We want to sell a two-armed robot that folds T-shirts. Laundries and shirt printers can't find people for the folding table, and one arm can't hold a shirt by both shoulders. It should pick a shirt from a tray, fold it and lay it down on the table. The table is 750 mm high, and each hand, pointing straight down, has to reach 750 mm out from the middle of the robot. Tray and table can be 150 degrees apart around it, and carrying a shirt across may take 1.5 s. It needs to see the shirts by itself. The shirts are often white, so no grease may get out and nothing on the arms may snag cloth. Elbows must be able to move out of the way while the hands keep hold.

Customers will also use it for light assembly, so I want 5 kg on each hand at full stretch and a hand that comes back to the same spot within 0.1 mm. The arms must stay up when the power goes. Tools bolt to our usual pattern: an 80 mm face, six M6 on a 63 mm circle and 6 mm pins. Each hand needs two 4 mm air hoses and twelve 24 V wires. The control cabinet is a separate job; the robot gets 200 V three-phase and 1.5 kW from it.

The base has to stay within 320 mm square. It bolts to the cell with four M12 on a 240 mm square and sits on two 8 mm pins, 130 mm ahead of and behind the middle and 60 mm to opposite sides. Keep the whole thing under 125 kg so a small hoist can place it. We expect to build 200 a year, and it should cost us no more than 25,000 euros each without the cabinet.

**Design reasoning**

**What the folding table asks for**

- Reach: with the tool and gripper that I choose, the fingertips hang 283 mm below the wrist. Over a 750 mm table the wrist is therefore at 1,033 mm.
- Payload: 5 kg at the flange of a stretched arm, 705 mm from the shoulder, gives 5 × 9.81 × 0.705 = 35 N m before the arm's own weight.
- Turn: both arms stretched out with 5 kg each have about 27 kg m² round the waist (estimate).

**1. One turning waist under two short arms**

A fixed torso loses. Even if it faced midway between tray and table, with each 75° aside and 750 mm out, the farther arm would have to reach 0.98 m from its shoulder. With a waist, 560 mm is enough. The shoulders sit 150 mm ahead of the waist axis, 243 mm aside and 900 mm high.

**2. Seven axes an arm, with an offset elbow**

Six axes place a hand, but they fix the elbow with it. The seventh lets the elbow swing round the line from shoulder to wrist while the hand holds still. It costs one more actuator an arm.

Upper arm and forearm are both 270 mm long, with the elbow 85 and 60 mm off their roll axes. Folded back, their axes lie 145 mm apart, so the two drums (68 and 56 mm radius) pass with 21 mm between them. Stretched, the wrist is 283 + 277 = 560 mm from the shoulder.

**3. Hollow actuators with strain-wave gears**

Cables outside the arm would catch shirts, so every axis is hollow and the harness runs through it. A planetary gear with 3 arcminutes of play would move the flange by 705 × 0.00087 = 0.6 mm, against the 0.1 mm asked. Strain-wave gears have almost no play.

All fifteen actuators have one layout: gear, motor, brake and encoder round a hollow shaft. Four sizes cover them.

| Axes | Need, N m | Rated / peak, N m | Output screws pass, N m |
|---|---|---|---|
| Waist | see below | 165 / 430 | 609 |
| Shoulder lift, swing | 81 | 87 / 217 | 344 |
| Upper roll, elbow | 49 | 52 / 113 | 167 |
| Forearm roll, wrist | 10 | 16 / 37 | 60 |
| Flange | tool's own | 11 / 29 | 60 |

The needs are estimates with the gripper and 5 kg at the flange, each joint in its worst pose.

- Waist: the 750 W motor at 70% gives 0.7 × 750 / 3.14 = 167 N m at 180°/s. Through the gear, the rotor adds about 0.0009 × 120² = 13 kg m² to the arms' 27. At 250 N m, within the peak, they gain 6.2 rad/s², so 150° takes 150/180 + 3.14/6.2 = 1.34 s.
- Waist screws: 8 × 14.5 kN × 0.15 × 49 mm / 1.4 = 609 N m.
- Power off: spring-applied brakes sit on the fast shafts. At the shoulder, 1.3 × 120 = 156 N m holds 81; at the elbow, 0.8 × 120 = 96 holds 49.

**4. Keeping grease off white shirts**

Each actuator has two lip seals. One keeps grease out of the motor, the other out of the cable bore. Each gear has a grease inlet and, opposite, a vent, so it can be filled without opening the arm.

**5. Iron below, aluminium above**

The 125 kg limit leaves room for a cast-iron pedestal, which is cheaper than aluminium and can be cored in one piece with its connector niche. The arms can't afford it: the shoulder has only 6 N m to spare, so the links are aluminium A356. So is the torso, which the waist has to swing.

**6. The same arm twice**

The cost aim decides this. Mirrored arms would need second patterns for the elbow link, the forearm and their covers, which aren't symmetrical. One arm used on both sides needs six link patterns and six cover patterns, and every link is then made 400 times a year.

Sand casting suits that number. Die casting would need a tool for each of twelve shapes. Milling an upper arm from solid would start from a block of about 12 kg, for a link that weighs about 4.6 kg with its actuator inside.

**7. Cables that twist without winding up**

At each arm joint the harness lies in a loop. The shoulder lift turns 180° each way from mid-range over 401 mm of free length, which is 449° a metre; I allow the hoses 500. A fixed guard tube keeps the harness off each fast shaft. Each arm's loom ends in plugs under a hatch in the torso.

**8. Hand and eye**

The tool flange carries the given pattern. A bought parallel gripper with 12 mm cylinders gives about 113 mm² × 0.5 N/mm² = 57 N at 5 bar; I count on 45 N a jaw. A camera on the torso looks 50° down and sees from 26° to 74° below the level.

**How each family is made**

- Pedestal: cored iron sand casting, milled at foot, top and panel seat.
- Torso, links and covers: A356 sand castings, machined mainly where something fits; draft on the slabs.
- Actuator frames, caps, shafts, yokes and seal carriers: turned. On each frame, the gear's spigot and the front bearing's seat share a chucking.
- Output plates and tool flanges: turned from bar; steel, but aluminium 7075 at the forearm roll.
- Connector panel, hatch cover, cable bars and brackets: laser-cut sheet, bent where needed.
- Fingers: milled from flat bar; their pads are cut from rubber sheet.
- Guard tubes: sawn from drawn tube. Output bushes: turned from acetal. Gripper adapters: turned from aluminium bar. Encoder boards: etched and fitted with parts.
- Bought: gears, frameless motors, brakes, bearings, seals, encoder discs, connectors, gripper, camera.

**Order of assembly**

1. Build each actuator on the bench: seal and stator into the frame, shaft and bearings, magnets, brake, encoder, cap with guard tube, gear. The carrier with the front seal goes on once the actuator is bolted in.
2. Screw the harness bracket into the pedestal, then plug and bolt in the waist actuator.
3. Add output plate and torso, and thread the two trunks.
4. Fit both lift actuators, shoulder links and swing actuators.
5. Build the rest of each arm on the bench along its loom, offer it up and screw it to the swing actuator.
6. Plug the looms, close panel, hatch and covers, and add camera and lifting eyes.
7. Grease the gears and set the zeros with gauges across the seams.

For service, an arm comes off at the swing joint: eight screws, the plugs and the loom's tie under the hatch, and the tie and leads in the shoulder link. The connector panel comes off with its leads attached.

**Against the brief**

The model that follows still lacks the changes asked for below; they hold up its release.

- Picks, folds and lays down a shirt: not shown. How the fingers take one from the tray and fold it has to be worked out and tried on cloth.
- Reach 750 mm, hand down: met for each hand, √(560² − 133²) + 286 = 830 mm. Straight ahead and 486 mm apart, both together reach 735 mm.
- 5 kg an arm at full stretch: not shown, even with the load's centre at the flange. By estimate the shoulder uses 81 of 87 N m and, with the elbow bent, the upper roll 49 of 52; that is too close for estimates. Both must be worked out from the parts' masses, and a joint that exceeds its rating needs a stronger actuator. Missed with 5 kg in the fingers: they hold it 126 mm farther out, which adds 6 N m. That takes the shoulder and the wrist to their limits and the upper roll to 55, and 45 N a jaw holds 5 kg only with friction above 0.55. Such parts need a gripper no longer than this one that holds them by shape, also without air. The peak torques allow such loads for part of each cycle, so the controller must keep the average within the rated figures; how warm the motors get has to be tested.
- 150° in 1.5 s: 1.34 s by estimate; to be tested.
- Back within 0.1 mm: to be tested.
- Elbows free while the hands hold: not shown. The seventh axis allows it, except near full stretch, where the elbow has no room to swing. How far it swings in the folding poses, within the axes' ranges and clear of torso and other arm, has to be worked out.
- Arms stay up without power: met by the brake figures above; to be tested on the first robot. PTFE powder from the harness would make a brake slip, so tape closes the gaps round the plugs in the encoder caps before the harness is dusted. Some may still creep in along the guard tubes, so the brakes' hold must be tested again after the harness's wear test.
- No grease out: not shown. The two lip seals guard motor and cable bore, and the gear's O-ring only its flange. The gap of its output bearing opens toward the seam between the links; it needs a lip seal, which isn't in the model yet. All seals are then to be tested. The harness's way out at the gripper isn't sealed, and grease on the harness would get out there. Its wires and hoses are therefore dusted with PTFE powder, which is white, because its dust can get out too; how they wear is to be tested.
- Nothing to snag: missed. The hoses and wires go most of a turn round the gripper's neck before they plug in, and the camera's lead runs up to the cell's roof. The notches round the covers' screws may catch cloth too. Notches in the hand's rim would do the same, so the rim is plain. A smooth sleeve must cover the neck, together with the plugs on the gripper's side, and caps the screws' notches; the lead must go down through the waist, where its twist has to be tested.
- Sees the shirts: in part. At its middle the view is only about 2 × 0.33 m × tan 31° = 0.4 m wide on the table, less than a spread shirt. The camera needs a wider lens, worked out for the largest shirt; to be tested with real shirts.
- Tool pattern, hoses and wires: met, with an 80 mm face, six M6 and two 6 mm pin holes on a 63 mm circle, and two 4 mm hoses and twelve wires to each gripper. The brief doesn't place the pins, so the client must confirm where they sit.
- 200 V, 1.5 kW: to be tested. The motors add up to 4.6 kW, so the controller must keep them from all working hard at once.
- Base within 320 mm square: met. The foot is 280 mm, and its datum pads and earth screw stay within 147 mm of its middle. The plugs and their cables need room behind it. Bolts and pins as given.
- Under 125 kg: met, 111.4 kg with grippers and camera.
- 25,000 euros: not costed. Bought parts, castings, machining and assembly must be priced for 200 robots a year before release. One arm design, one actuator layout, sand castings and the iron pedestal serve it.

Other weak spots:

- Travel is limited by software alone; there are no hard stops. The waist needs padded ones, worked out for full speed; its travel of 340° leaves them 20°, and if that is too little it must turn less, as tray and table need only 150°. Each shoulder's lift turns a full 360°, where no fixed stop fits, so it needs safety-rated limits; the swing needs either.
- At four joints of each arm the hoses flex at 16 to 19 mm radius, where 20 is usual. They should be inspected whenever the gears are greased. The loops must open to 20 mm; whether the covers leave room has to be worked out.
- The encoder battery lasts 2.4 Ah / 150 µA = 16,000 h, or 1.8 years without power, and must be changed with the power on. The 200 V ends behind the same panel, so the battery's holder is let into the panel and opens from outside.

design.py (build123d, millimetres) builds the pieces and their assembly, and ends with product, the parts list, where each made piece names the folder of its shop programs. Its other words: bodies: what moves as one, the first standing still; joins: how the copies of a body hold; joints: a tree, each at 0 in the pose drawn; couples: gears, screws, belts and cables; order: each copy with the way it comes from, and how far; show: about six seconds of the product at work; stands: false if it is held, hung or bolted down; mounted: what a wall, door or bench holds; yearly: how many are made in a year; spec: the ratings, loads, sizes and flows of such a product; drives: what moves each axis; tools: tool points with their payload; harnesses: wires and cables with their ends, holds and runs, cut to length. Part 1 of 4:

FILE: design.py
import math
from collections import defaultdict, namedtuple
from dataclasses import dataclass
from functools import cache

from build123d import *


# ---------------------------------------------------------------- axes
SEAM_HEIGHT, SHOULDER_HEIGHT, TOP_HEIGHT = 730, 900, 990
SHOULDER_AHEAD, SHOULDER_ASIDE = 150, 243
UPPER_ARM_LENGTH, UPPER_ARM_OFFSET = 270, 85
FOREARM_LENGTH, FOREARM_OFFSET = 270, 60
HAND_LENGTH = 145
WAIST_RANGE, WAIST_SPEED = (-170, 170), 180
ARM_AXES = {"lift": ((-90, 270), 200), "swing": ((-110, 110), 200), "upper roll": ((-170, 170), 200), "elbow": ((-90, 115), 200),
            "forearm roll": ((-180, 180), 200), "wrist": ((-110, 110), 230), "flange": ((-180, 180), 350)}
WAIST_ANGLE = 133
ARM_ANGLES = {"left": (141, -94, -111, -79, 77, -100, 0), "right": (31, 97, -72, -78, 103, 100, 0)}

# ---------------------------------------------------------------- shop sizes
PITCH = {2: 0.4, 2.5: 0.45, 3: 0.5, 4: 0.7, 5: 0.8, 6: 1, 8: 1.25, 10: 1, 12: 1, 14: 1, 20: 1.5}
CLEARANCE = {2: 2.4, 2.5: 2.9, 3: 3.4, 4: 4.5, 5: 5.5, 6: 6.6}
COUNTERBORE = {3: 6.5, 4: 8, 5: 10, 6: 11}
CAP_HEAD = {2: (3.8, 1.5), 2.5: (4.5, 2), 3: (5.5, 2.5), 4: (7, 3), 5: (8.5, 4), 6: (10, 5)}  # ISO 4762: head, key
WASHER = {3: (7, 0.5), 4: (9, 0.8), 5: (10, 1)}  # ISO 7089: outside, thickness
SCREW_LENGTHS = (4, 5, 6, 8, 10, 12, 14, 16, 18, 20, 22, 25, 30, 35, 40, 45, 50, 55)
STOCK, CAST_FILLET, LEAD_IN, EDGE = 2, 2, 0.5, 0.3
CENTRING, SLIP, EASY, BOND, BEARING_SLIP, RUNNING = 0.01, 0.04, 0.1, 0.06, 0.02, 0.3  # play, on diameter
PRESS, BEARING_PRESS, SEAL_PRESS, DOWEL_PRESS = 0.04, 0.012, 0.16, 0.03  # interference, on diameter
PILOT, SHEET = 2, 1.9
DOWEL, DOWEL_LENGTH, DOWEL_PROUD = 6, 12, 5
ZERO_HOLE, ZERO_DEPTH, ZERO_INSET = 3, 3, 7  # a two-pin gauge across each seam finds the joint's zero


# ---------------------------------------------------------------- actuators, all
Sensor = namedtuple("Sensor", "pole tracks package")  # width of a pole, from master to nonius track, side of the chip
SENSORS = {"iC-MU": Sensor(1.28, 3.6, 5), "iC-MU150": Sensor(1.5, 3.6, 5), "iC-MU200": Sensor(2, 4, 7)}


@dataclass(frozen=True)
class Actuator:
    """One size of hollow actuator. Its axis is z, the output looks along +z, and z = 0 is the face that it is bolted down on."""
    name: str
    od: float
    body: float
    flange: float
    web: float
    bolt: float
    bolts: int
    bolt_circle: float
    gear_size: int
    gear_length: float
    output_d: float
    output_circle: float
    output_screws: int
    wave_d: float
    wave_width: float
    shaft: float
    bore: float
    tube_wall: float
    collar_d: float
    collar: float
    plug_circle: float
    small_screw: float
    bearing: str
    bearing_od: float
    bearing_width: float
    seal_od: float
    seal_width: float
    stator_od: float
    rotor_od: float
    stack: float
    winding: float
    brake_length: float
    watts: int
    rpm: int
    amps: float
    wire: str
    brake_torque: float
    gear_grams: int
    sensor: str
    pole_pairs: int

    pin = property(lambda a: min(a.bolt, 5))
    pin_angle = property(lambda a: 180 / a.bolts)
    gear_face = property(lambda a: a.flange + a.gear_length)
    output = property(lambda a: a.gear_face + CARRIER)
    ring_top = property(lambda a: a.gear_face - PILOT - 1 - a.bolt)
    collar_top = property(lambda a: a.gear_face - 1 - a.wave_width)
    hub_od = property(lambda a: a.bearing_od + 4)
    hub_front = property(lambda a: a.collar_top - a.collar - 1)
    hub_rear = property(lambda a: CORE_FRONT - 4)
    rear_seat = property(lambda a: a.hub_rear + a.bearing_width + BEARING_GAP)
    seal_seat = property(lambda a: a.hub_front - a.bearing_width - 0.5 - a.seal_width)
    nose = property(lambda a: a.gear_face - 0.5)
    land_d = property(lambda a: a.shaft - LAND_RELIEF)
    yoke_bore = property(lambda a: a.shaft - 1.5)
    tail_d = property(lambda a: a.shaft - 2)
    core_rear = property(lambda a: CORE_FRONT - a.stack)
    yoke_od = property(lambda a: a.hub_od + 4)
    frame_rear = property(lambda a: a.core_rear - a.winding - 2)
    lining_front = property(lambda a: a.frame_rear - 1)
    yoke_rear = property(lambda a: a.lining_front - LINING - 1)
    brake_rear = property(lambda a: a.frame_rear - a.brake_length)
    board_seat = property(lambda a: a.brake_rear - 1.5)
    disc_face = property(lambda a: a.board_seat - BOARD_THICKNESS - SENSOR_HEIGHT - AIR_GAP)
    shaft_rear = property(lambda a: a.disc_face - DISC_THICKNESS)
    track_r = property(lambda a: a.pole_pairs * SENSORS[a.sensor].pole / math.pi)
    sensor_r = property(lambda a: a.track_r - SENSORS[a.sensor].tracks / 2)
    disc_d = property(lambda a: round(2 * a.track_r + 3.6))
    rear = property(lambda a: a.brake_rear - CAP_HEIGHT)
    tie_circle = property(lambda a: (a.body + a.stator_od) / 2)
    board_r = property(lambda a: a.stator_od / 2 - 1)
    board_bore = property(lambda a: round(2 * a.sensor_r - 1.4 * SENSORS[a.sensor].package))
    board_spread = property(lambda a: math.degrees(BOARD_ARC / (a.board_r - BOARD_HOLE_INSET)))
    socket_r = property(lambda a: a.stator_od / 2 - 4.5)
    tube_od = property(lambda a: a.bore - 1)
    tube_length = property(lambda a: a.gear_face + BUSH_SOCKET - 0.5 - (a.rear - 1))
    abutment = property(lambda a: a.shaft / 2 + 1)
    bush_d = property(lambda a: a.bore + 5)
    bush_flange_d = property(lambda a: a.shaft + 3)
    grease_circle = property(lambda a: a.wave_d - 2)
    fixed_pin = property(lambda a: circle_of(a.bolt_circle, 1, a.pin_angle))
    output_spots = property(lambda a: circle_of(a.output_circle, a.output_screws, OUTPUT_SCREW_ANGLE))
    output_pin = property(lambda a: circle_of(a.output_circle, 1, OUTPUT_PIN_ANGLE))
    grease_spots = property(lambda a: circle_of(a.grease_circle, 2, GREASE_ANGLE))


WAIST = Actuator("Waist", od=142, body=118, flange=10, web=5, bolt=6, bolts=8, bolt_circle=131,
                 gear_size=32, gear_length=42, output_d=112, output_circle=98, output_screws=8, wave_d=80, wave_width=13,
                 shaft=45, bore=39, tube_wall=1, collar_d=62, collar=7, plug_circle=54, small_screw=3,
                 bearing="6809", bearing_od=58, bearing_width=7, seal_od=55, seal_width=4,
                 stator_od=102, rotor_od=72, stack=20, winding=5, brake_length=18,
                 watts=750, rpm=3700, amps=4.4, wire="AWG20", brake_torque=2, gear_grams=2950, sensor="iC-MU150", pole_pairs=64)
SHOULDER = Actuator("Shoulder", od=115, body=95, flange=7, web=3, bolt=5, bolts=6, bolt_circle=106,
                    gear_size=25, gear_length=34, output_d=90, output_circle=78, output_screws=8, wave_d=63, wave_width=10,
                    shaft=35, bore=29, tube_wall=1, collar_d=50, collar=6, plug_circle=43, small_screw=3,
                    bearing="6807", bearing_od=47, bearing_width=7, seal_od=42, seal_width=4,
                    stator_od=82, rotor_od=60, stack=16, winding=4, brake_length=14,
                    watts=500, rpm=4100, amps=2.9, wire="AWG22", brake_torque=1.3, gear_grams=1500, sensor="iC-MU", pole_pairs=64)
ELBOW = Actuator("Elbow", od=95, body=78, flange=6, web=2, bolt=4, bolts=6, bolt_circle=87,
                 gear_size=20, gear_length=29, output_d=73, output_circle=62, output_screws=8, wave_d=50, wave_width=10,
                 shaft=25, bore=21, tube_wall=1, collar_d=39, collar=5, plug_circle=33, small_screw=2.5,
                 bearing="6805", bearing_od=37, bearing_width=7, seal_od=33, seal_width=4,
                 stator_od=66, rotor_od=49, stack=14, winding=3, brake_length=13,
                 watts=270, rpm=4100, amps=1.7, wire="AWG24", brake_torque=0.8, gear_grams=920, sensor="iC-MU200", pole_pairs=32)
WRIST = Actuator("Wrist", od=78, body=64, flange=5, web=2, bolt=3, bolts=6, bolt_circle=71,
                 gear_size=17, gear_length=18, output_d=60, output_circle=53, output_screws=6, wave_d=42, wave_width=8,
                 shaft=20, bore=16, tube_wall=0.5, collar_d=32, collar=4, plug_circle=27, small_screw=2,
                 bearing="6704", bearing_od=27, bearing_width=4, seal_od=25, seal_width=3,
                 stator_od=54, rotor_od=38, stack=10, winding=2, brake_length=11,
                 watts=135, rpm=4800, amps=1.1, wire="AWG26", brake_torque=0.3, gear_grams=420, sensor="iC-MU150", pole_pairs=32)
ACTUATORS = (WAIST, SHOULDER, ELBOW, WRIST)
# Sizes 20 to 32 are the long high-torque hat gears (SHG, without the coupling's hub), size 17 is the flat one (SHD); their bearing rings are drilled to order.
# Rated is the lower of the gear's figure and of what 70% of the motor's power gives at the axis's top speed (167, 100, 54, 24 and 15 N m).
# At top speed the rotors turn 3630, 4033, 4033, 3872 and 4725 rpm; the wrist's motor is wound for the last.
GEARS = {"Waist": (WAIST, 120, 165, 430), "Shoulder": (SHOULDER, 120, 87, 217), "Elbow": (ELBOW, 120, 52, 113),
         "Wrist": (WRIST, 100, 16, 37), "Flange": (WRIST, 80, 11, 29)}  # size, ratio, rated and peak N m
LINE_ENDS = ("Waist", "Flange")  # their encoder boards carry the serial line's terminator
CORE_FRONT, AIR_GAP, LINING, PLUG_WEB, PIN_HEIGHT = -1, 0.4, 3, 3, 3
# A spigot or pilot centres each ring of the gear, and its pin only clocks it: frames and output plates take the pin in a radial slot.
PIN_SLOT, PIN_SLOT_DEPTH = 0.6, 4  # how much longer than wide; depth in a plate
CAP_HEIGHT, CAP_WALL, CAP_HUB, BRAKE_SPIGOT = 10, 2, 3, 0.8
BUSH_FLANGE, BUSH_SOCKET, BUSH_HEIGHT, BUSH_PRESS = 1, 3, 5, 0.08
CARRIER, CARRIER_COLLAR = 2, 2.2  # the front seal's carrier: its disc, and the wall round the seal
OUTPUT_PILOT = CARRIER + PILOT
OUTPUT_SCREW_ANGLE, OUTPUT_PIN_ANGLE, GREASE_ANGLE = 15, 168, 90
LAND_RELIEF, LAND_RAMP, SEAL_CONE = 0.2, 0.5, 1.5  # the seals' lands lie this far under the seats, on diameter; lengths of their ramps and of the lead-in cone
# Each gear has an inlet and, opposite, a vent: two ways in what lies on its output, which open through the carrier over the wave bearing and the teeth.
# To grease it, both plugs come out and an M4 nipple goes into the inlet.
GREASE_SCREW, GREASE_SEAT, GREASE_WINDOW, GREASE_HOLE, GREASE_Z, VENT_PLUG = 4, 8.5, 7.9, 3, 3, 5
O_RING_CORD, O_RING_GROOVE = 1, 0.8
# The rear bearing slides onto both its seats, up to the frame's shoulder, and is bonded under a weight on its inner ring that preloads both bearings.
BEARING_GAP = 0.5  # each side of that ring, to the frame and to the yoke
LEAD_D, LEAD_SOCKET, LEAD_SOCKET_EARS = 3.6, (8, 10, 1.7), (4, 14)
BOARD_THICKNESS, BOARD_ARC, BOARD_HOLE_ARC = 1.6, 44, 40  # arcs: each way from the middle, on the holes' radius
BUS_INSET, BOARD_HOLE_INSET = 5, 4  # from the board's rim
SENSOR_HEIGHT, DISC_THICKNESS = 1, 2
BUS_ANGLE, MOTOR_ANGLE, BRAKE_ANGLE = 90, -60, -120


# ---------------------------------------------------------------- arm links
EARTH_POST, EARTH_SCREW, EARTH_RING, EARTH_WASHER = (0, -24), 4, 0.8, 0.5  # an earth screw beside the cable bar, and what lies under its head


@dataclass(frozen=True)
class Link:
    """A cast link: a slab round its bending axis z, under a blue cover, and a drum round its roll axis, which runs along x at y = offset."""
    name: str
    bend: Actuator
    roll: Actuator
    offset: float
    outline: tuple  # arcs (x, y, radius) joined by tangents; a negative radius is hollow
    flare: tuple  # the outline at the slab's root, where it sweeps into the drum
    draft: float
    wall: float
    face: float  # z of the seam with the other link of the bending joint
    seat: float  # z of the bending actuator's bolting face
    top: float  # z of the cover's face
    crown: tuple  # the cover's highest point
    drum: tuple  # (x, radius, corner radius)
    hollow: tuple
    end: float  # x of the seam of the roll joint
    roll_seat: float  # x of the face that the roll actuator or its output plate lies on
    cover_screw: float
    cover_screws: tuple
    bar: tuple  # x, y, z and heading of the cable bar
    well: tuple = ()  # cable way from the slab into the drum
    plate_d: float = 0
    ring_screw: float = 0
    ring_circle: float = 0
    ring_seat: float = 0
    inner_screws: tuple = ()  # z of the two ring screws inside the slab, and how far aside
    ports: tuple = ()  # x of the plugged holes in the far wall, through which they are driven
    earth: tuple = EARTH_POST
    bend_zero: float = 90  # where round the barrel the gauge hole lies
    roll_zero: tuple = ()  # x and side of the gauge hole in the drum
    key_pad: tuple = ()  # from and to x: the upper roll's zero is found by a key across two pads
    grease_side: int = 1
    output_turn: float = 0  # of the bending gear's screws and grease ways

    cover_flange: float = 4  # under the heads of the cover's screws

    houses_bend = property(lambda k: not k.well)
    barrel = property(lambda k: k.outline[0][2])
    tail = property(lambda k: max(x + r for x, _, r in k.outline if 0 < r <= 20))
    underside = property(lambda k: max(k.face - STOCK, 0))
    web = property(lambda k: k.seat + k.bend.output)
    floor = property(lambda k: max(k.seat + 2 * k.bend.bolt + 2, k.wall) if k.houses_bend else k.web + max(k.bend.bolt, GREASE_SCREW) + 3)


def mirrored(*spots):
    return tuple((x, way * y) for x, y in spots for way in ((1, -1) if y else (1,)))


SHOULDER_LINK = Link("Shoulder link", SHOULDER, SHOULDER, offset=0, draft=1.5, wall=5, face=-3, seat=-3, top=52, crown=(12, 0, 82),
                     outline=((0, 0, 67), (57, -80, -30), (100, -42, 8), (100, 42, 8), (57, 80, -30)),
                     flare=((0, 0, 67), (66, -92, -42), (108, -54, 7), (108, 54, 7), (66, 92, -42)),
                     drum=((80, 0), (85, 28, 20), (107, 44), (110, 65, 3), (124, 65)),
                     hollow=((85, 0), (90, 24, 15), (111, 39), (125, 39)), end=122, roll_seat=119,
                     cover_screw=4, cover_screws=mirrored((101, 43), (55, 44), (0, 61), (-50, 35)), bar=(64, 0, 44, 0),
                     plate_d=120, ring_screw=5, ring_circle=106, ring_seat=110, inner_screws=(43.5, 25), ports=(-59, -59), earth=(9, -14), roll_zero=(116, 1))
UPPER_ARM = Link("Upper arm", SHOULDER, ELBOW, offset=0, draft=3, wall=5, face=4, seat=3, top=65.5, crown=(8, 0, 82),
                 outline=((0, 0, 68), (66, -105, -50), (87, -42, 10), (87, 42, 10), (66, 105, -50)),
                 flare=((0, 0, 68), (62, -149, -90), (92, -49, 10), (92, 49, 10), (62, 149, -90)),
                 drum=((76, 0), (82, 64.5, 14), (138, 64.5), (141, 68), (158, 68)),
                 hollow=((81, 0), (87, 59, 10), (137, 59, 4), (137, 37), (149, 37), (149, 46), (159, 46)), end=156, roll_seat=147,
                 cover_screw=4, cover_screws=mirrored((90, 45), (62, 49), (0, 62), (-62, 0)), bar=(48, 0, 58, 0),
                 well=((66, -34, 6), (84, -32, 6), (84, 32, 6), (66, 34, 6), (0, 0, -64)), key_pad=(104, 140))
ELBOW_LINK = Link("Elbow link", ELBOW, ELBOW, offset=UPPER_ARM_OFFSET, draft=1.5, wall=5, face=-3, seat=-1, top=56, crown=(14, 22, 76),
                  outline=((0, 0, 57), (64, 38, 8), (62, 128, 10), (68, 78, 58), (-39, 93, -42)),
                  flare=((0, 0, 57), (65, 33, 8), (68, 136, 10), (76, 80, 65), (-39, 93, -42)),
                  drum=((43, 0), (43, 5), (47, 26, 15), (62, 41), (66, 64.5, 6), (115, 64.5)),
                  hollow=((48, 0), (52, 23, 10), (68, 37), (79, 37), (79, 56), (116, 56)), end=113, roll_seat=77,
                  cover_screw=4, cover_screws=((63, 131), (66, 42), (-20, 47), (-37, -35), (38, -34)), bar=(28, 49, 43, 60),
                  plate_d=116, ring_screw=5, ring_circle=100, ring_seat=68, inner_screws=(47, 14), ports=(17, 0), bend_zero=135, key_pad=(76, 110), grease_side=-1)
FOREARM = Link("Forearm", ELBOW, WRIST, offset=FOREARM_OFFSET, draft=2, wall=5, face=4, seat=1, top=49, crown=(8, 10, 77),
               outline=((0, 0, 57), (56, 22, 12), (48, 76, 20)), flare=((0, 0, 57), (64, 22, 12), (70, 90, 20)),
               drum=((55, 0), (59, 54.5, 20), (111, 54.5), (113, 56), (127, 56)),
               hollow=((60.5, 0), (64, 49.5, 15), (116, 49.5, 4), (116, 30), (128, 30)), end=125, roll_seat=123,
               cover_screw=4, cover_screws=((-30, 41), (18, 73), (62, 26), (32, -40), (-38, -34)), bar=(25, 34, 48, 54),
               well=((49, 40, 6), (72, 46, 6), (72, 74, 6), (47, 74, 12), (26, 59, 7)), bend_zero=135, roll_zero=(119, 1), grease_side=-1, output_turn=50)
WRIST_LINK = Link("Wrist link", WRIST, WRIST, offset=0, draft=1.5, wall=4.5, face=-16, seat=-9, top=45, crown=(18, 0, 59),
                  outline=((0, 0, 44), (42, -56, -25), (102, -24, 7), (102, 24, 7), (42, 56, -25)),
                  flare=((0, 0, 44), (42, -56, -25), (102, -27, 7), (102, 27, 7), (42, 56, -25)),
                  drum=((54, 0), (62, 30, 28), (100, 39), (103, 52.5, 2), (132, 52.5), (135, 55), (146, 55)),
                  hollow=((58.5, 0), (66, 26, 23), (104, 34), (117, 34), (117, 46), (147, 46)), end=144, roll_seat=115,
                  cover_screw=3, cover_screws=mirrored((104, 26), (12, 37.5), (-39.5, 0)), cover_flange=2.5, bar=(59, 0, 16, 0),
                  plate_d=96, ring_screw=4, ring_circle=87, ring_seat=105.5, inner_screws=(36.5, 13), ports=(-40, -40), earth=(-20, 11), roll_zero=(139, -1))
HAND = Link("Hand", WRIST, WRIST, offset=0, draft=3, wall=4.5, face=17, seat=9, top=51, crown=(10, 0, 66),
            outline=((0, 0, 43), (48, -62, -30), (66, -21, 10), (66, 21, 10), (48, 62, -30)),
            flare=((0, 0, 43), (50, -104, -68), (74, -24, 10), (74, 24, 10), (50, 104, -68)),
            drum=((48.5, 0), (51, 41, 14), (96, 41), (97, 42), (132, 42)),
            hollow=((52.5, 0), (55, 37, 10), (100, 37, 2), (100, 30), (112, 30), (112, 37), (133, 37)), end=130, roll_seat=110,
            cover_screw=3, cover_screws=mirrored((70, 25), (10, 37), (-38.5, 0)), bar=(33, 10, 46, -40),
            well=((49, -16, 5), (66, -12, 6), (66, 12, 6), (49, 16, 5), (0, 0, -44.5)), earth=(8.5, -18), roll_zero=(105, 1))
LINKS = (SHOULDER_LINK, UPPER_ARM, ELBOW_LINK, FOREARM, WRIST_LINK, HAND)
RING_ANGLES, RING_DOWEL_ANGLE = (215, 237, 259, 281, 303, 325), 270  # outer screws of a roll joint, and the dowel that clocks the link
PORT_THREAD, PORT_PLUG, PORT_BOSS = 10, 8, (15, 9)
KEY_PAD_WIDTH, KEY_PAD_R, KEY_WIDTH, KEY_DEPTH = 14, 68, 5, 2.5

SEAT_SLOT = 7  # milled seat of the two inner screws
COVER_WALL, COVER_STOCK = 4, 1.5
DOME = ((1, 0), (0.975, 0.23), (0.93, 0.45), (0.85, 0.62), (0.7, 0.77), (0.5, 0.89), (0.3, 0.962), (0.15, 0.991), (0.03, 1))  # share of width, of height
NOTCH = {3: 7, 4: 9}
BAR_PITCH, BAR_WIDTH, BAR_SCREW, POST_D = 32, 8, 3, 9
TIE_SLOT, TIE_PITCH = (4, 2), 6.4
SHOULDER_RING_D = 130

# ---------------------------------------------------------------- pedestal; its front is +x
FOOT, FOOT_BACK, FOOT_THICKNESS, FOOT_CORNER, FOOT_RELIEF = 280, 45, 24, 20, 4
FOOT_PITCH, FOOT_HOLE, FOOT_OPENING = 240, 14, 75
FOOT_SEAT, FOOT_SEAT_REACH, FOOT_SEAT_RADIUS = 20, 13, 6.35  # milled seats for M12 washers on the drafted foot
FOOT_PINS, FOOT_PIN = ((-130, -60), (130, 60)), 8
FOOT_PAD = ((40, 150), (40, 125), (100, 80), (150, 80), (150, 150))
DATUM_FROM, DATUM_TO, DATUM_ASIDE = -165, -135, 143  # a pad on the foot's right side, for a stop in the cell
FRONT_DATUM = (65, 115)  # and one on its front, as far from the foot's middle
MAIN_EARTH, MAIN_EARTH_AT = 6, (-90, -FOOT / 2, 14)  # the works' earth lead, 5.5 mm2, is bolted to the foot's milled, bare side
COLUMN_R, COLUMN_WALL, FLARE_TOP, FOOT_BLEND = 85.5, 10, 480, 3
FLARE_REAR, FLARE_ASIDE, FLARE_FULLNESS = 177, 134, (2.4, 3)
WAIST_SEAT, WAIST_LEDGE = 695, 14
LUG_WIDTH, LUG_HEIGHT, LUG_PROUD, LUG_HOLE = 36, 40, 11, 8
LUG_HOLE_DOWN, LUG_THREADS_DOWN, LUG_THREAD_PITCH = 13, 28, 16
PANEL_LEAN, PANEL_CENTRE = 11, (-136, 0, 150)
NICHE_DEPTH, NICHE_RIM, NICHE_FLOOR, NICHE_PLAY = 18, 12, 16, 1  # the sockets stay within the flare
PANEL_SIZE, PANEL_CORNER, PANEL_THICKNESS, PANEL_WINDOW = (160, 220), 24, 3.04, (132, 192)
PANEL_SCREWS = [(way * x, y) for way in (1, -1) for x, y in ((48, 103), (73, 33), (73, -33), (48, -103))]
MOTOR_SOCKETS, MOTOR_SOCKET, MOTOR_SOCKET_BACK, MOTOR_SOCKET_SCREWS, MOTOR_SOCKET_HEADS = ((0, -2), (0, -66)), (76, 44), (42, 34), (68, 36), (52, 32)
SIGNAL_SOCKETS, SIGNAL_SOCKET, SIGNAL_SOCKET_BACK, SIGNAL_SOCKET_SCREWS = ((-53, -2), (53, -2), (53, -66)), (24, 60), (16, 40), 52
WAIST_SOCKET = (-53, -66)
SIGNAL_KEYS, POWER_KEYS = ((5, 12),), ((-5, 0), (-5, -12), (5, -12))  # ribs in the narrow shells, so that neither plug enters the other's
USER_SOCKETS, USER_THREAD = ((-12, 70), (-12, 42)), 14
AIR_INLETS, AIR_THREAD = ((16, 70), (44, 70), (16, 42), (44, 42)), 12
NUTS, NUT_HEIGHT = {AIR_THREAD: 14, USER_THREAD: 17}, 4  # across flats
BATTERY_AT, BATTERY, BATTERY_FLANGE, BATTERY_SCREWS, OUTLET_PITCH = (-46, 58), (30, 36, 18), (36, 52), 44, 10  # it reaches 18 behind the panel
BRACKET_Y, BRACKET_WIDTH, BRACKET_FOOT, BRACKET_REACH, BRACKET_LIP, BRACKET_TIES = 79, 60, 17, 75, 18, 13
BRACKET_TAB, BRACKET_POCKET, BRACKET_SUNK, BRACKET_SCREWS = (92, 13), (120, 20), 7, ((-24, 90), (24, 90))  # on the window's upper rim
PEDESTAL_EARTHS = {"waist": (38, 90), "strap": (-38, 90)}
PANEL_EARTHS = {"waist": (30, -34), "strap": (-30, 27), "left": (30, 27), "right": (-30, -34)}

# ---------------------------------------------------------------- torso; z = 0 at the waist seam
BARREL_Z, PAD_Z = SHOULDER_HEIGHT - SEAM_HEIGHT, TOP_HEIGHT - SEAM_HEIGHT
BARREL_END, BARREL_BLEND, LIFT_SEAT, LIFT_LEDGE = 109, 16, 71, 11
LIFT_LEDGE_R, LIFT_LEDGE_SLOPE = 62, 30  # the ledge's flank toward the neck
BARREL = ((84, 0), (84, 2), (81, 96), (80, 97), (79.5, 106, 2), (72, 106), (71, 111))  # (radius, y)
BARREL_ROOM = ((75, 0), (74, 60, 4), (45.5, 60), (45.5, 73), (73, 73, 4), (73, 99, 4), (57, 99), (57, 112))
SKIRT_R, SKIRT_TOP, WAIST_PLATE_D, TORSO_SEAT, TORSO_BORE = 82.5, 42, 146, 31, 70
NECK = ((36, -72, 74, 72, 2), (50, -72, 101, 72, 2.2), (66, -70, 122, 72.5, 2.5), (84, -58, 142, 73, 2.7), (104, -37, 160, 73, 2.9),
        (128, -9, 175, 73, 3), (154, 22, 185, 73, 3), (180, 53, 192, 73, 3), (206, 84, 198, 73, 3))  # z, rear, front, half width, fullness
NECK_ROOM = ((44, -50, 78, 50, 2.4), (56, -50, 98, 51, 2.5), (70, -49, 116, 52, 2.6), (86, -41, 133, 55, 2.7), (104, -22, 148, 60, 2.9),
             (128, 5, 162, 65, 3), (154, 35, 172, 65, 3), (180, 66, 180, 65, 3), (200, 90, 186, 65, 3))
TORSO_CIRCLE, TORSO_DOWEL, TORSO_ANGLES = 118, 63, tuple(180 + 22 * (k - 4.5) for k in range(10))
HATCH_LEAN, HATCH_CENTRE, HATCH_WIDTH, HATCH_LENGTH, HATCH_RIM = 40, (6, 0, 143), 100, 70, 12
HATCH_SCREWS = mirrored((60, 41), (10, 44), (-35, 27))
PAD = (80, 160)
EYE_PITCH, EYE_THREAD, CAMERA_SCREW_PITCH = 110, 8, 44
TORSO_BARS, TORSO_BAR_DEPTH, TORSO_EARTHS = (-27, 52), 72, mirrored((-16, 28))  # along the hatch and under it; the arms' plugs lie between the bars
CAMERA, LENS, CAMERA_HEIGHT, CAMERA_BRACKET = (42, 29, 29), (29, 30), 50, (64, 28)
CAMERA_AHEAD, CAMERA_TILT = 28, 50  # it looks down past the shoulders, and sees from 26 to 74 degrees below the level: tray and table
CAMERA_LEAD = ((-70, 50, 1030), (-20, 20, 1028), (40, 0, 1025), (100, -10, 1045), (130, -15, 1110), (110, -10, 1185), (65, -5, 1275), (35, 0, 1375))  # up to the cell's roof

# ---------------------------------------------------------------- tool flange (six M6 on 63) and cloth gripper
FLANGE_D, FLANGE_STEP, FLANGE_HUB, FLANGE_BORE = 80, 11, 70, 13
FLANGE_CIRCLE, FLANGE_THREAD, FLANGE_DEPTH, FLANGE_PIN = 63, 6, 6, 6
FLANGE_TURN = 60  # of the gear's screws and grease ways, which pass between the tool's holes
ADAPTER_HEIGHT, ADAPTER_FLANGE, ADAPTER_D, ADAPTER_BORE, GRIPPER_SCREW_PITCH = 40, 6, 50, 30, 40
OUTLET_THREAD, OUTLET_Z, OUTLET_SEAT = 20, 25, 21  # the hoses and wires leave the adapter through a smooth bush, in which they turn freely
OUTLET_HEAD, OUTLET_LENGTH, OUTLET_BORE = (24, 3), 8, 15
CLIP_BORE, CLIP_WALL, CLIP_WIDTH, CLIP_REACH, CLIP_ANGLE, CLIP_SCREW = 8, 1, 8, 9, -30, 3  # a P-clip grips them after most of a turn round the neck
PORT_Z, PORT_PITCH, PORT_PROUD, SOCKET_Z, TOOL_SOCKETS = 19, 9, 3, 9, ((8, 6.3), (7, -6.9))  # their ports on the gripper; ways and x of its sockets
GRIPPER, GRIPPER_FOOT, JAW, JAW_OPEN, JAW_STROKE = (30, 64, 34), 5, (18, 10, 18), 20, 10
FINGER_LENGTH, FINGER_ROOT, FINGER_TIP, PAD_SIZE = 62, 8, 3, (18, 24, 2.5)  # the pads meet 0.5 before the stroke ends, so the cylinder presses on the cloth


# ================================================================ sketches
def polar(radius, angle):
    return radius * math.cos(math.radians(angle)), radius * math.sin(math.radians(angle))


def circle_of(diameter, count, start=0):
    return [polar(diameter / 2, start + 360 * k / count) for k in range(count)]


def level(z, way=1):
    """A face square to z that looks up or down."""
    return Plane((0, 0, z), x_dir=(1, 0, 0), z_dir=(0, 0, way))


def broken(points, rounded=False):
    """A polygon; a third number chamfers that corner, or rounds it."""
    with BuildSketch() as sketch:
        with BuildLine():
            Polyline(*[p[:2] for p in points], close=True)
        make_face()
        for x, y, size in (p for p in points if len(p) == 3):
            (fillet if rounded else chamfer)(sketch.vertices().sort_by_distance((x, y, 0))[0], size)
    return sketch.face()


def half_section(points, rounded=False):
    """The (radius, z) outline of a round piece."""
    return Plane.XZ * broken(points, rounded)


def ring_section(bore, outside, z0, z1, edge=EDGE):
    return half_section([(r, z, edge) if r and edge else (r, z) for r, z in ((bore / 2, z0), (outside / 2, z0), (outside / 2, z1), (bore / 2, z1))])


def belt(arcs, grow=0.0, z=0.0):
    """The face inside a run of arcs and their common tangents, anticlockwise."""
    arcs = [(Vector(x, y, z), r + grow) for x, y, r in arcs]
    normals = []
    for (a, ra), (b, rb) in zip(arcs, arcs[1:] + arcs[:1]):
        normals.append(math.degrees(math.atan2((b - a).Y, (b - a).X) - math.acos((ra - rb) / (b - a).length)))
    edges = []
    for k, (centre, r) in enumerate(arcs):
        start, stop, (after, r_after) = normals[k - 1], normals[k], arcs[(k + 1) % len(arcs)]
        sweep_angle = (stop - start) % 360 if r > 0 else -((start - stop) % 360)
        edges.append(Edge.make_three_point_arc(*[centre + polar(r, start + sweep_angle * t) for t in (0, 0.5, 1)]))
        edges.append(Edge.make_line(centre + polar(r, stop), after + polar(r_after, stop)))
    return Face(Wire(edges))


def oval(z, rear, front, half, fullness, middle=None):
    """A level section; fullness 2 is an ellipse, more is squarer; (front, rear) if they differ."""
    middle = (rear + front) / 2 if middle is None else middle
    powers = fullness if isinstance(fullness, tuple) else (fullness, fullness)
    points = []
    for c, s in circle_of(2, 36):
        reach, n = (front - middle, powers[0]) if c > 0 else (middle - rear, powers[1])
        r = (abs(c) ** n + abs(s) ** n) ** (-1 / n)
        points.append(Vector(middle + reach * r * c, half * r * s, z))
    return Face(Wire([Edge.make_spline(points, periodic=True, parameters=list(range(37)))]))


# ================================================================ machined features
@dataclass
class Cut:
    """Round features sunk from a plane that looks out of the metal.
    drill, "tap through" and "ream through" pass a wall; tap, ream and "ream to depth" are blind; spot has a flat floor; bore and seat (H7) open out a cast hole of diameter core.
    way: how deep a blind thread's drill goes, if not the usual run-out; point: the angle of its tip."""
    kind: str
    plane: Plane
    d: float
    depth: float
    spots: tuple = ((0, 0),)
    core: float = 0
    way: float = 0
    point: float = 140

    places = property(lambda c: [c.plane.location * Pos(x, y) for x, y in c.spots])
    drill = property(lambda c: c.d - PITCH[c.d] if "tap" in c.kind else round(c.d - 0.2, 1) if "ream" in c.kind else c.d)
    drilled = property(lambda c: c.way or c.depth + (2.5 * PITCH[c.d] if c.kind == "tap" else 1 if c.kind == "ream" else 0))


def machine(cuts):
    """Takes the features out of the part that is being built."""
    for cut in cuts.values():
        r, outline = cut.d / 2, [(0, 0), (cut.d / 2, 0)]
        if cut.kind == "seat":
            outline[1:] = [(r + LEAD_IN, 0), (r, -LEAD_IN)]
        outline.append((r, -cut.depth))
        if cut.kind in ("tap", "ream"):
            outline += [(cut.drill / 2, -cut.depth), (cut.drill / 2, -cut.drilled), (0, -cut.drilled - cut.drill / 2 / math.tan(math.radians(cut.point / 2)))]
        else:
            outline.append((0, -cut.depth))
        with Locations(*cut.places):
            add(Solid.revolve(Face(Wire.make_polygon([(x, 0, z) for x, z in outline])), 360, Axis.Z), mode=Mode.SUBTRACT)


def bolting_cuts(a, face, wall):
    """What a housing needs under an actuator's flange."""
    through = wall <= 2.5 * a.bolt
    return {"pilot bore": Cut("seat", face, a.body, wall, core=a.body - 2 * STOCK),
            "actuator threads": Cut("tap through" if through else "tap", face, a.bolt, wall if through else 2 * a.bolt + 1, circle_of(a.bolt_circle, a.bolts)),
            "actuator pin hole": Cut("ream through" if through else "ream", face, a.pin, wall if through else PIN_HEIGHT + 1, a.fixed_pin)}


def output_cuts(a, face, wall, sunk, washers=False, slotted=False):
    """Screw, pin and grease holes of what lies on an actuator's output; face is the far side of that wall."""
    return {"output screw seats": Cut("spot", face, WASHER[a.bolt][0] + 0.5 if washers else COUNTERBORE[a.bolt], sunk, a.output_spots),
            "output screw holes": Cut("drill", face.offset(-sunk), CLEARANCE[a.bolt], wall - sunk, a.output_spots),
            **({} if slotted else {"output pin hole": Cut("ream through", face, a.pin, wall, a.output_pin)}),
            "grease holes": Cut("drill", Plane(face.location * level(-wall, -1).location), GREASE_HOLE, GREASE_Z, a.grease_spots)}


def radial_face(radius, angle, z):
    """A face that looks away from the z axis."""
    return Plane((*polar(radius, angle), z), x_dir=(0, 0, 1), z_dir=(*polar(1, angle), 0))


def zero_hole(face):
    return Cut("ream to depth", face.offset(0.5), ZERO_HOLE, ZERO_DEPTH)


def grease_face(output, radius, side):
    return Plane(output.location * radial_face(radius, side * GREASE_ANGLE, GREASE_Z).location)


def grease_cuts(a, output, radius, side=1, sunk=0):
    """Inlet and vent, drilled from that radius until they have crossed the grease holes."""
    inner = a.grease_circle / 2 - 0.8
    return {name: Cut("tap", grease_face(output, r, way), GREASE_SCREW, depth, way=r - inner, point=118)
            for name, r, way, depth in (("grease port", radius - sunk, side, 9.5), ("grease vent", radius, -side, VENT_PLUG + 1.5))}


def grease_windows(output, outside, inside, side=1):
    """Holes in a skirt, through which the inlet and the vent of the plate inside it are reached."""
    return {f"{name} window": Cut("drill", grease_face(output, outside, way), d, outside - inside + 0.5)
            for name, d, way in (("grease port", GREASE_WINDOW, side), ("grease vent", CLEARANCE[GREASE_SCREW], -side))}


# ================================================================ actuator pieces
def frame_section(a):
    """The gear's spigot and the front bearing's seat are turned in one chucking."""
    spigot, body, bearing, seal = a.output_d / 2 - 2 - CENTRING / 2, (a.body - EASY) / 2, (a.bearing_od + BEARING_SLIP) / 2, a.seal_od / 2
    return half_section([
        (bearing, a.hub_front, EDGE), (a.hub_od / 2, a.hub_front, EDGE), (a.hub_od / 2, a.flange + PILOT), (spigot, a.flange + PILOT, EDGE), (spigot, a.flange),
        (a.od / 2, a.flange, LEAD_IN), (a.od / 2, 0, LEAD_IN), (body, 0), (body, a.frame_rear, LEAD_IN),
        (a.stator_od / 2, a.frame_rear, EDGE), (a.stator_od / 2, CORE_FRONT), (a.stator_od / 2 - 1, CORE_FRONT), (a.stator_od / 2 - 1, a.flange - a.web),
        (a.hub_od / 2, a.flange - a.web), (a.hub_od / 2, a.hub_rear), (bearing, a.hub_rear, EDGE), (bearing, a.rear_seat),
        (seal, a.rear_seat), (seal, a.rear_seat + BEARING_GAP), (a.abutment, a.rear_seat + BEARING_GAP),
        (a.abutment, a.seal_seat), (seal, a.seal_seat), (seal, a.hub_front - a.bearing_width, EDGE), (bearing, a.hub_front - a.bearing_width)])


def frame_cuts(a):
    return {"bolt holes": Cut("drill", level(a.flange), CLEARANCE[a.bolt], a.flange, circle_of(a.bolt_circle, a.bolts)),
            "tie screw threads": Cut("tap", level(a.frame_rear, -1), a.small_screw, 2 * a.small_screw + 3, circle_of(a.tie_circle, 3, 60))}


def pin_slot(a, circle, angle):
    with BuildSketch(mode=Mode.PRIVATE) as slot:
        with PolarLocations(circle / 2, 1, angle):
            SlotCenterToCenter(PIN_SLOT, a.pin)
    return slot.face()


def make_frame(a):
    with BuildPart() as frame:
        revolve(frame_section(a), Axis.Z)
        extrude(pin_slot(a, a.bolt_circle, a.pin_angle), amount=a.flange, dir=(0, 0, 1), mode=Mode.SUBTRACT)
        machine(frame_cuts(a))
    return frame.part


def nose_profile(a):
    """From the tip: lead-in cone, the front seal's land, and the seat that centres the wave generator."""
    land, seat, web = a.land_d / 2, (a.shaft - CENTRING) / 2, a.collar_top + PLUG_WEB
    return [(land - LEAD_IN, a.nose), (land, a.nose + 2 - a.seal_width), (land, web + LAND_RAMP), (seat, web), (seat, a.collar_top + LEAD_IN)]


def journal_profile(a, relieved=True):
    """From the collar: front bearing's seat, inner seal's land, rear bearing's seat, lead-in cone, yoke's seat.
    The front bearing passes clear over all but its own seat, and the lip meets no step. The yoke is pressed home on the cone."""
    front, rear, yoke, ring = (a.shaft + BEARING_PRESS) / 2, (a.shaft - BEARING_SLIP) / 2, (a.yoke_bore + PRESS) / 2, a.hub_front - a.bearing_width
    land = [(a.land_d / 2, ring - LAND_RAMP), (a.land_d / 2, a.rear_seat + LAND_RAMP), (rear, a.rear_seat)] if relieved else [(rear, ring - LAND_RAMP)]
    return [(front, a.hub_front), (front, ring), *land, (rear, a.hub_rear), (yoke, a.hub_rear - SEAL_CONE), (yoke, a.yoke_rear)]


def shaft_section(a, grinding=0.0):
    nose, journal = ([(r + grinding, z) for r, z in profile] for profile in (nose_profile(a), journal_profile(a, relieved=not grinding)))
    return half_section([
        (a.bore / 2, a.nose, EDGE), *nose, (a.shaft / 2 + LEAD_IN, a.collar_top), (a.collar_d / 2, a.collar_top, EDGE), (a.collar_d / 2, a.hub_front + 1, EDGE),
        (a.abutment, a.hub_front + 1), (a.abutment, a.hub_front), *journal, (a.tail_d / 2, a.yoke_rear - 1), (a.tail_d / 2, a.shaft_rear, EDGE), (a.bore / 2, a.shaft_rear)])


def shaft_cuts(a):
    return {"wave plug threads": Cut("tap through", level(a.collar_top), a.small_screw, a.collar, circle_of(a.plug_circle, 3))}


def make_shaft(a):
    with BuildPart() as shaft:
        revolve(shaft_section(a), Axis.Z)
        machine(shaft_cuts(a))
    return shaft.part


def yoke_section(a, grinding=0.0):
    bore, nose, cup, rim, hub = a.yoke_bore / 2 - grinding, a.abutment, a.hub_od / 2 + 0.5, (a.yoke_od - BOND) / 2, a.shaft / 2 + 3
    return half_section([
        (bore, a.hub_rear - SEAL_CONE), ((a.shaft - BEARING_SLIP) / 2 - grinding, a.hub_rear), (nose, a.hub_rear), (nose, a.hub_rear - 1), (cup, a.hub_rear - 1), (cup, CORE_FRONT + 1.5),
        (rim + 1, CORE_FRONT + 1.5, EDGE), (rim + 1, CORE_FRONT), (rim, CORE_FRONT), (rim, a.core_rear, EDGE), (hub, a.core_rear), (hub, a.yoke_rear, EDGE), (bore, a.yoke_rear, EDGE + grinding)])


def yoke_flats(a):
    """Across the flats that drive the brake's lining, and their length."""
    return a.shaft + 3, LINING + 2


def make_yoke(a):
    across, length = yoke_flats(a)
    with BuildPart() as yoke:
        revolve(yoke_section(a), Axis.Z)
        with BuildSketch(level(a.yoke_rear)):
            with GridLocations(across + 6, 0, 2, 1):
                Rectangle(6, a.shaft)
        extrude(amount=length, mode=Mode.SUBTRACT)
    return yoke.part


def cap_section(a):
    tube, hub, inside = (a.tube_od + 0.1) / 2, a.tube_od / 2 + 3, a.rear + CAP_WALL
    return half_section([
        (tube, inside, EDGE), (a.stator_od / 2, inside), (a.stator_od / 2, a.brake_rear, EDGE), (a.body / 2 - 0.3, a.brake_rear, EDGE), (a.body / 2 - 0.3, a.rear, EDGE),
        (hub, a.rear), (hub, a.rear - CAP_HUB, 1), (tube - a.tube_wall, a.rear - CAP_HUB, 1.5), (tube - a.tube_wall, a.rear - 1), (tube, a.rear - 1)])


def cap_windows(a):
    """Centre, heading, length, width and corner of the windows for the three plugs."""
    width, length, corner = LEAD_SOCKET
    return [(polar(r, angle), angle + 90, *size) for r, angle, *size in (
        (a.board_r - BUS_INSET, BUS_ANGLE, 19.6, 7, 2), (a.socket_r, MOTOR_ANGLE, length + 0.2, width + 0.2, corner + 0.1), (a.socket_r - 0.3, BRAKE_ANGLE, 12, 8, 2.5))]


def cap_cuts(a):
    return {"tie screw holes": Cut("drill", level(a.rear, -1), CLEARANCE[a.small_screw], CAP_HEIGHT, circle_of(a.tie_circle, 3, 60))}


def make_encoder_cap(a):
    with BuildPart() as cap:
        revolve(cap_section(a), Axis.Z)
        with BuildSketch(level(a.rear)):
            for centre, heading, *size in cap_windows(a):
                with Locations(centre):
                    RectangleRounded(*size, rotation=heading)
        extrude(amount=CAP_WALL + 0.5, mode=Mode.SUBTRACT)
        machine(cap_cuts(a))
    return cap.part


def make_guard_tube(a):
    with BuildPart() as tube:
        revolve(ring_section(a.tube_od - 2 * a.tube_wall, a.tube_od, 0, a.tube_length, 0.1), Axis.Z)
    return tube.part


def carrier_section(a):
    """z = 0 on the circular spline. The output screws clamp it, the next piece's pilot centres it and the gear's pin clocks it; the front seal is pressed into its collar."""
    bore, recess, seal, rim = a.bush_d / 2, a.bush_flange_d / 2, a.seal_od / 2, (a.output_d - EASY) / 2
    return half_section([(bore, CARRIER, EDGE), (rim, CARRIER, LEAD_IN), (rim, 0), (seal + CARRIER_COLLAR, 0), (seal + CARRIER_COLLAR, -a.seal_width, EDGE),
                         (seal, -a.seal_width, EDGE), (seal, 0), (recess, 0), (recess, BUSH_FLANGE), (bore, BUSH_FLANGE, EDGE)])


def carrier_cuts(a):
    return {"screw holes": Cut("drill", level(CARRIER), CLEARANCE[a.bolt], CARRIER, a.output_spots),
            "pin hole": Cut("ream through", level(CARRIER), a.pin, CARRIER, a.output_pin),
            "grease holes": Cut("drill", level(CARRIER), GREASE_HOLE, CARRIER, a.grease_spots)}


def make_seal_carrier(a):
    with BuildPart() as carrier:
        revolve(carrier_section(a), Axis.Z)
        machine(carrier_cuts(a))
    return carrier.part


def bush_section(a):
    """Pressed into the carrier, where the seal traps its flange; it carries the guard tube's front end and covers its edge."""
    socket, mouth, hub, rim = (a.tube_od + RUNNING) / 2, a.tube_od / 2 - a.tube_wall, (a.bush_d + BUSH_PRESS) / 2, (a.bush_flange_d - RUNNING) / 2
    return half_section([(mouth, BUSH_HEIGHT, 1.5), (hub, BUSH_HEIGHT, LEAD_IN), (hub, BUSH_FLANGE), (rim, BUSH_FLANGE), (rim, EASY),
                         (socket, EASY, LEAD_IN), (socket, BUSH_SOCKET), (mouth, BUSH_SOCKET)])


def make_output_bush(a):
    with BuildPart() as bush:
        revolve(bush_section(a), Axis.Z)
    return bush.part


def make_stator(a):
    bore = a.rotor_od + 2 * AIR_GAP
    with BuildPart() as stator:
        revolve(ring_section(bore, a.stator_od - BOND, a.core_rear, CORE_FRONT), Axis.Z)
        revolve(ring_section(bore + 1, a.stator_od - 3, a.core_rear - a.winding, CORE_FRONT + a.winding, 1), Axis.Z)
        with BuildSketch(level(a.core_rear)):  # sleeved leads
            with PolarLocations(a.socket_r, 1, MOTOR_ANGLE):
                Circle(LEAD_D / 2)
        extrude(amount=a.rear + 7 - a.core_rear)
    return stator.part


def make_lead_socket():
    """Nano-Fit socket, put on the motor's leads once they are through the brake; its ears lie between the brake and the cap."""
    height = CAP_HEIGHT - BRAKE_SPIGOT
    with BuildPart() as socket:
        with BuildSketch():
            RectangleRounded(*LEAD_SOCKET)
            Circle(LEAD_D / 2, mode=Mode.SUBTRACT)
        extrude(amount=height)
        with BuildSketch(level(CAP_WALL)):
            Rectangle(*LEAD_SOCKET_EARS)
            Rectangle(*LEAD_SOCKET[:2], mode=Mode.SUBTRACT)
        extrude(amount=height - CAP_WALL)
        with BuildSketch():
            Rectangle(6.7, 6.7)
        extrude(amount=6.2, mode=Mode.SUBTRACT)
    return socket.part


def make_magnet_ring(a):
    with BuildPart() as ring:
        revolve(ring_section(a.yoke_od, a.rotor_od, a.core_rear, CORE_FRONT), Axis.Z)
    return ring.part


def board_holes(a):
    """On the encoder board, whose parts look to the rear."""
    spread = a.board_spread * BOARD_HOLE_ARC / BOARD_ARC
    return [polar(a.board_r - BOARD_HOLE_INSET, -BUS_ANGLE + way * spread) for way in (1, -1)]


def brake_threads(a):
    return Cut("drill", level(a.board_seat, -1), 2, 5, board_holes(a))


def make_brake(a):
    bore, slot, spigot, outside = a.shaft / 2 + 3.5, a.stator_od / 2 - 10, (a.stator_od - SLIP) / 2, a.body / 2 - 0.3
    with BuildPart() as brake:
        revolve(half_section([
            (bore, a.frame_rear + 1), (spigot, a.frame_rear + 1, EDGE), (spigot, a.frame_rear), (outside, a.frame_rear), (outside, a.brake_rear), (spigot, a.brake_rear),
            (spigot, a.brake_rear - BRAKE_SPIGOT, EDGE), (bore, a.brake_rear - BRAKE_SPIGOT), (bore, a.lining_front - LINING - 0.1), (slot, a.lining_front - LINING - 0.1),
            (slot, a.lining_front + 0.1), (bore, a.lining_front + 0.1)]), Axis.Z)
        with BuildSketch(level(a.brake_rear, -1)):  # posts for the board
            with Locations(*board_holes(a)):
                Circle(2.2)
        extrude(amount=a.brake_rear - a.board_seat)
        for size, depth, mode in (((5.8, 7.2), CAP_HEIGHT, Mode.ADD), ((4.7, 6), 4.7, Mode.SUBTRACT)):  # JST PH socket
            with BuildSketch(level(a.rear)):
                with PolarLocations(a.socket_r, 1, BRAKE_ANGLE):
                    Rectangle(*size)
            extrude(amount=depth, mode=mode)
        with BuildSketch(level(a.rear)):  # opening for the motor's leads
            with PolarLocations(a.socket_r, 1, MOTOR_ANGLE):
                Circle(LEAD_D / 2 + 0.5)
        extrude(amount=-a.rear, mode=Mode.SUBTRACT)
        machine({"board": brake_threads(a), "ties": Cut("drill", level(a.brake_rear, -1), CLEARANCE[a.small_screw], a.brake_length, circle_of(a.tie_circle, 3, 60))})
    return brake.part


def make_brake_lining(a):
    with BuildPart() as lining:
        with BuildSketch() as bore:
            Circle(a.shaft / 2 + 3.05)
            Rectangle(yoke_flats(a)[0] + 0.1, a.od, mode=Mode.INTERSECT)
        extrude(level(a.lining_front) * (Face(Wire.make_circle(a.stator_od / 2 - 10.5)) - bore.face()), amount=-LINING)
    return lining.part


def make_encoder_board(a):
    with BuildPart() as board:
        revolve(Rot(0, 0, -BUS_ANGLE - a.board_spread) * ring_section(a.board_bore, 2 * a.board_r, 0, BOARD_THICKNESS, 0), Axis.Z, 2 * a.board_spread)
        machine({"screws": Cut("drill", level(BOARD_THICKNESS), 2.2, BOARD_THICKNESS, board_holes(a))})
    return board.part

def make_code_disc(a):
    """Its lip stops on the shaft's end, which sets the gap over the sensors."""
    bore, hub, lip = (a.tail_d + BOND) / 2, a.tail_d / 2 + 3, a.shaft_rear - 0.8
    with BuildPart() as disc:
        revolve(half_section([(bore, a.disc_face), (a.disc_d / 2, a.disc_face), (a.disc_d / 2, a.shaft_rear), (hub, a.shaft_rear), (hub, lip),
                              (a.bore / 2, lip), (a.bore / 2, a.shaft_rear), (bore, a.shaft_rear)]), Axis.Z)
    return disc.part


def make_bearing_ring(a, inner):
    race, w = a.shaft / 2 + 0.16 * (a.bearing_od - a.shaft) + (0 if inner else 0.03), a.bearing_width
    back = (a.shaft if inner else a.bearing_od) / 2
    with BuildPart() as ring:
        revolve(half_section([(back, 0, EDGE), (race, 0), (race, w / 2 - 1), (race + 1, w / 2 - 1), (race + 1, w / 2 + 1), (race, w / 2 + 1), (race, w), (back, w, EDGE)]), Axis.Z)
    return ring.part


def make_lip_seal(a):
    r, case, w = a.land_d / 2, (a.seal_od + SEAL_PRESS) / 2, a.seal_width
    with BuildPart() as seal:
        revolve(half_section([(r + 0.5, 0), (case, 0, EDGE), (case, w), (case - 0.8, w), (case - 0.8, 1), (r + 1.2, 1), (r + 0.8, w - 0.4), (r, w - 0.4), (r, w - 1)]), Axis.Z)
    return seal.part


def make_o_ring(bore):
    with BuildPart() as ring:
        Torus((bore + O_RING_CORD) / 2, O_RING_CORD / 2)
    return ring.part


def o_ring_groove(bore, z):
    return ring_section(bore - 0.4, bore + 2 * O_RING_CORD + 0.4, z, z + O_RING_GROOVE, 0)


def raceway(a, gap):
    """The vee of the crossed rollers, from the rear forward."""
    r, z, half = a.output_d / 2 + gap, (a.flange + PILOT + 2.5 + a.ring_top) / 2, a.bolt / 2 + 0.5
    return [(r, z - half), (r + half, z), (r, z + half)]


def make_flexspline(a):
    """Hat-shaped flexspline, clamped to the outer ring of the crossed-roller bearing."""
    cup, recess, race, z, brim = a.wave_d / 2 + 0.03, a.output_d / 2 - 2, a.output_d / 2 + 0.02, a.flange, a.flange + PILOT + 0.5
    with BuildPart() as spline:
        revolve(half_section([
            (cup, brim), (recess, brim), (recess, z, EDGE), (a.od / 2, z, EDGE), (a.od / 2, a.ring_top, EDGE), (race, a.ring_top), *raceway(a, 0.02)[::-1],
            (race, brim + 0.8), (cup + 0.6, brim + 0.8), (cup + 0.6, a.gear_face - 1.5), (cup, a.gear_face - 1.5)]), Axis.Z)
        revolve(o_ring_groove(a.output_d, z), Axis.Z, mode=Mode.SUBTRACT)
        with BuildSketch(level(z)):  # locating pin
            with Locations(*a.fixed_pin):
                Circle((a.pin - SLIP) / 2)
        extrude(amount=-z - PIN_HEIGHT)
        machine({"bolts": Cut("drill", level(a.ring_top), CLEARANCE[a.bolt], a.ring_top - z, circle_of(a.bolt_circle, a.bolts))})
    return spline.part


def output_threads(a):
    return Cut("drill", level(a.gear_face), a.bolt, 2 * a.bolt + 2, a.output_spots)


def make_circular_spline(a):
    """The output: circular spline and inner ring of the crossed-roller bearing in one."""
    teeth, outside, rear = a.wave_d / 2 + 0.7, (a.output_d - SLIP) / 2, a.flange + PILOT + 2.5
    with BuildPart() as spline:
        revolve(half_section([(teeth + 1, rear), (outside, rear), *raceway(a, -SLIP / 2), (outside, a.gear_face, EDGE),
                              (teeth, a.gear_face), (teeth, a.collar_top), (teeth + 1, a.collar_top - 1)]), Axis.Z)
        with BuildSketch(level(a.gear_face)):  # locating pin
            with Locations(*a.output_pin):
                Circle((a.pin - SLIP) / 2)
        extrude(amount=CARRIER + PIN_HEIGHT)
        machine({"threads": output_threads(a)})
    return spline.part


def make_wave_generator(a):
    z, cup = a.collar_top, a.collar_d / 2
    with BuildPart() as wave:
        revolve(half_section([(a.shaft / 2, z, LEAD_IN + 0.2), (a.wave_d / 2, z, LEAD_IN), (a.wave_d / 2, z + a.wave_width, LEAD_IN),
                              (cup, z + a.wave_width), (cup, z + PLUG_WEB), (a.shaft / 2, z + PLUG_WEB)]), Axis.Z)
        machine({"screws": Cut("drill", level(z + PLUG_WEB), CLEARANCE[a.small_screw], PLUG_WEB, circle_of(a.plug_circle, 3))})
    return wave.part


# ================================================================ links and covers
def spread_at(k, z):
    """How far the draft has widened the slab at that height."""
    return (k.top - z) * math.tan(math.radians(k.draft))


def slab_section(k, z, grow=0.0):
    share = 1 - ((z - k.underside) / (k.top - k.underside)) ** 2
    arcs = [[u + (v - u) * share for u, v in zip(upper, lower)] for upper, lower in zip(k.outline, k.flare)]
    return belt(arcs, spread_at(k, z) + grow, z)


def roll_axis(k):
    return Axis((0, k.offset, 0), (1, 0, 0))


def roll_face(k, x, way=1):
    """A face square to the roll axis; its x points to the cover's side."""
    return Plane((x, k.offset, 0), x_dir=(0, 0, 1), z_dir=(way, 0, 0))


def drum_section(k, points):
    return Plane((0, k.offset, 0), x_dir=(1, 0, 0), z_dir=(0, 1, 0)) * broken([*points, (points[-1][0], 0)], rounded=True)


def bend_face(k):
    """The bending actuator's bolting face; its x points to the cable bar."""
    return Plane((0, 0, k.seat), x_dir=(*polar(1, k.bar[3]), 0), z_dir=(0, 0, -1))


def output_face(k):
    """Where an outer link lies on its bending actuator."""
    return Plane((0, 0, k.web), x_dir=(*polar(1, k.output_turn), 0))


def bar_face(k):
    x, y, z, heading = k.bar
    return Plane((x, y, z), x_dir=(*polar(1, heading), 0))


def barrel_side(k, angle, z):
    return radial_face(k.barrel + spread_at(k, abs(z)), angle, z)


def drum_side(k, x, side):
    return Plane((x, k.offset + side * k.drum[-1][1], 0), x_dir=(0, 0, 1), z_dir=(0, side, 0))


BAR_HOLES = mirrored((0, BAR_PITCH / 2))


def ring_spots(k, inner):
    return mirrored(k.inner_screws) if inner else [polar(k.ring_circle / 2, angle - 90) for angle in RING_ANGLES]


def ring_dowel(k):
    return polar(k.ring_circle / 2 - 2, RING_DOWEL_ANGLE - 90)


def inner_seat(k):
    """x of the face under the two screws inside the slab, the half length of its slot, and the slot's floor."""
    z, y = k.inner_screws
    return k.tail - k.wall + 1.6, y + k.ring_screw - 0.5, z - k.ring_screw


def port_faces(k):
    return [Plane(roll_face(k, x, -1).location * Pos(*spot)) for x, spot in zip(k.ports, ring_spots(k, inner=True))] if k.ports else []


def key_slot(k):
    start, end = k.key_pad
    with BuildSketch(mode=Mode.PRIVATE) as slot:
        with Locations(((start + end) / 2, k.offset)):
            SlotOverall(end - start - KEY_PAD_WIDTH + KEY_WIDTH, KEY_WIDTH)
    return slot.face()


@cache
def link_skin(k):
    """The link's outside as cast."""
    with BuildPart() as skin:
        loft([slab_section(k, k.underside + (k.top + STOCK - k.underside) * n / 3) for n in range(4)])
        revolve(drum_section(k, k.drum), roll_axis(k))
        if k.houses_bend:
            with BuildSketch():
                Circle(k.barrel + spread_at(k, 0) - 0.3)
            extrude(amount=k.face - STOCK, taper=k.draft)
        if k.key_pad:
            with BuildSketch(level(5 - KEY_PAD_R, -1)):
                with Locations((sum(k.key_pad) / 2, -k.offset)):
                    SlotOverall(k.key_pad[1] - k.key_pad[0], KEY_PAD_WIDTH)
            extrude(amount=5, taper=5)
    return skin.part
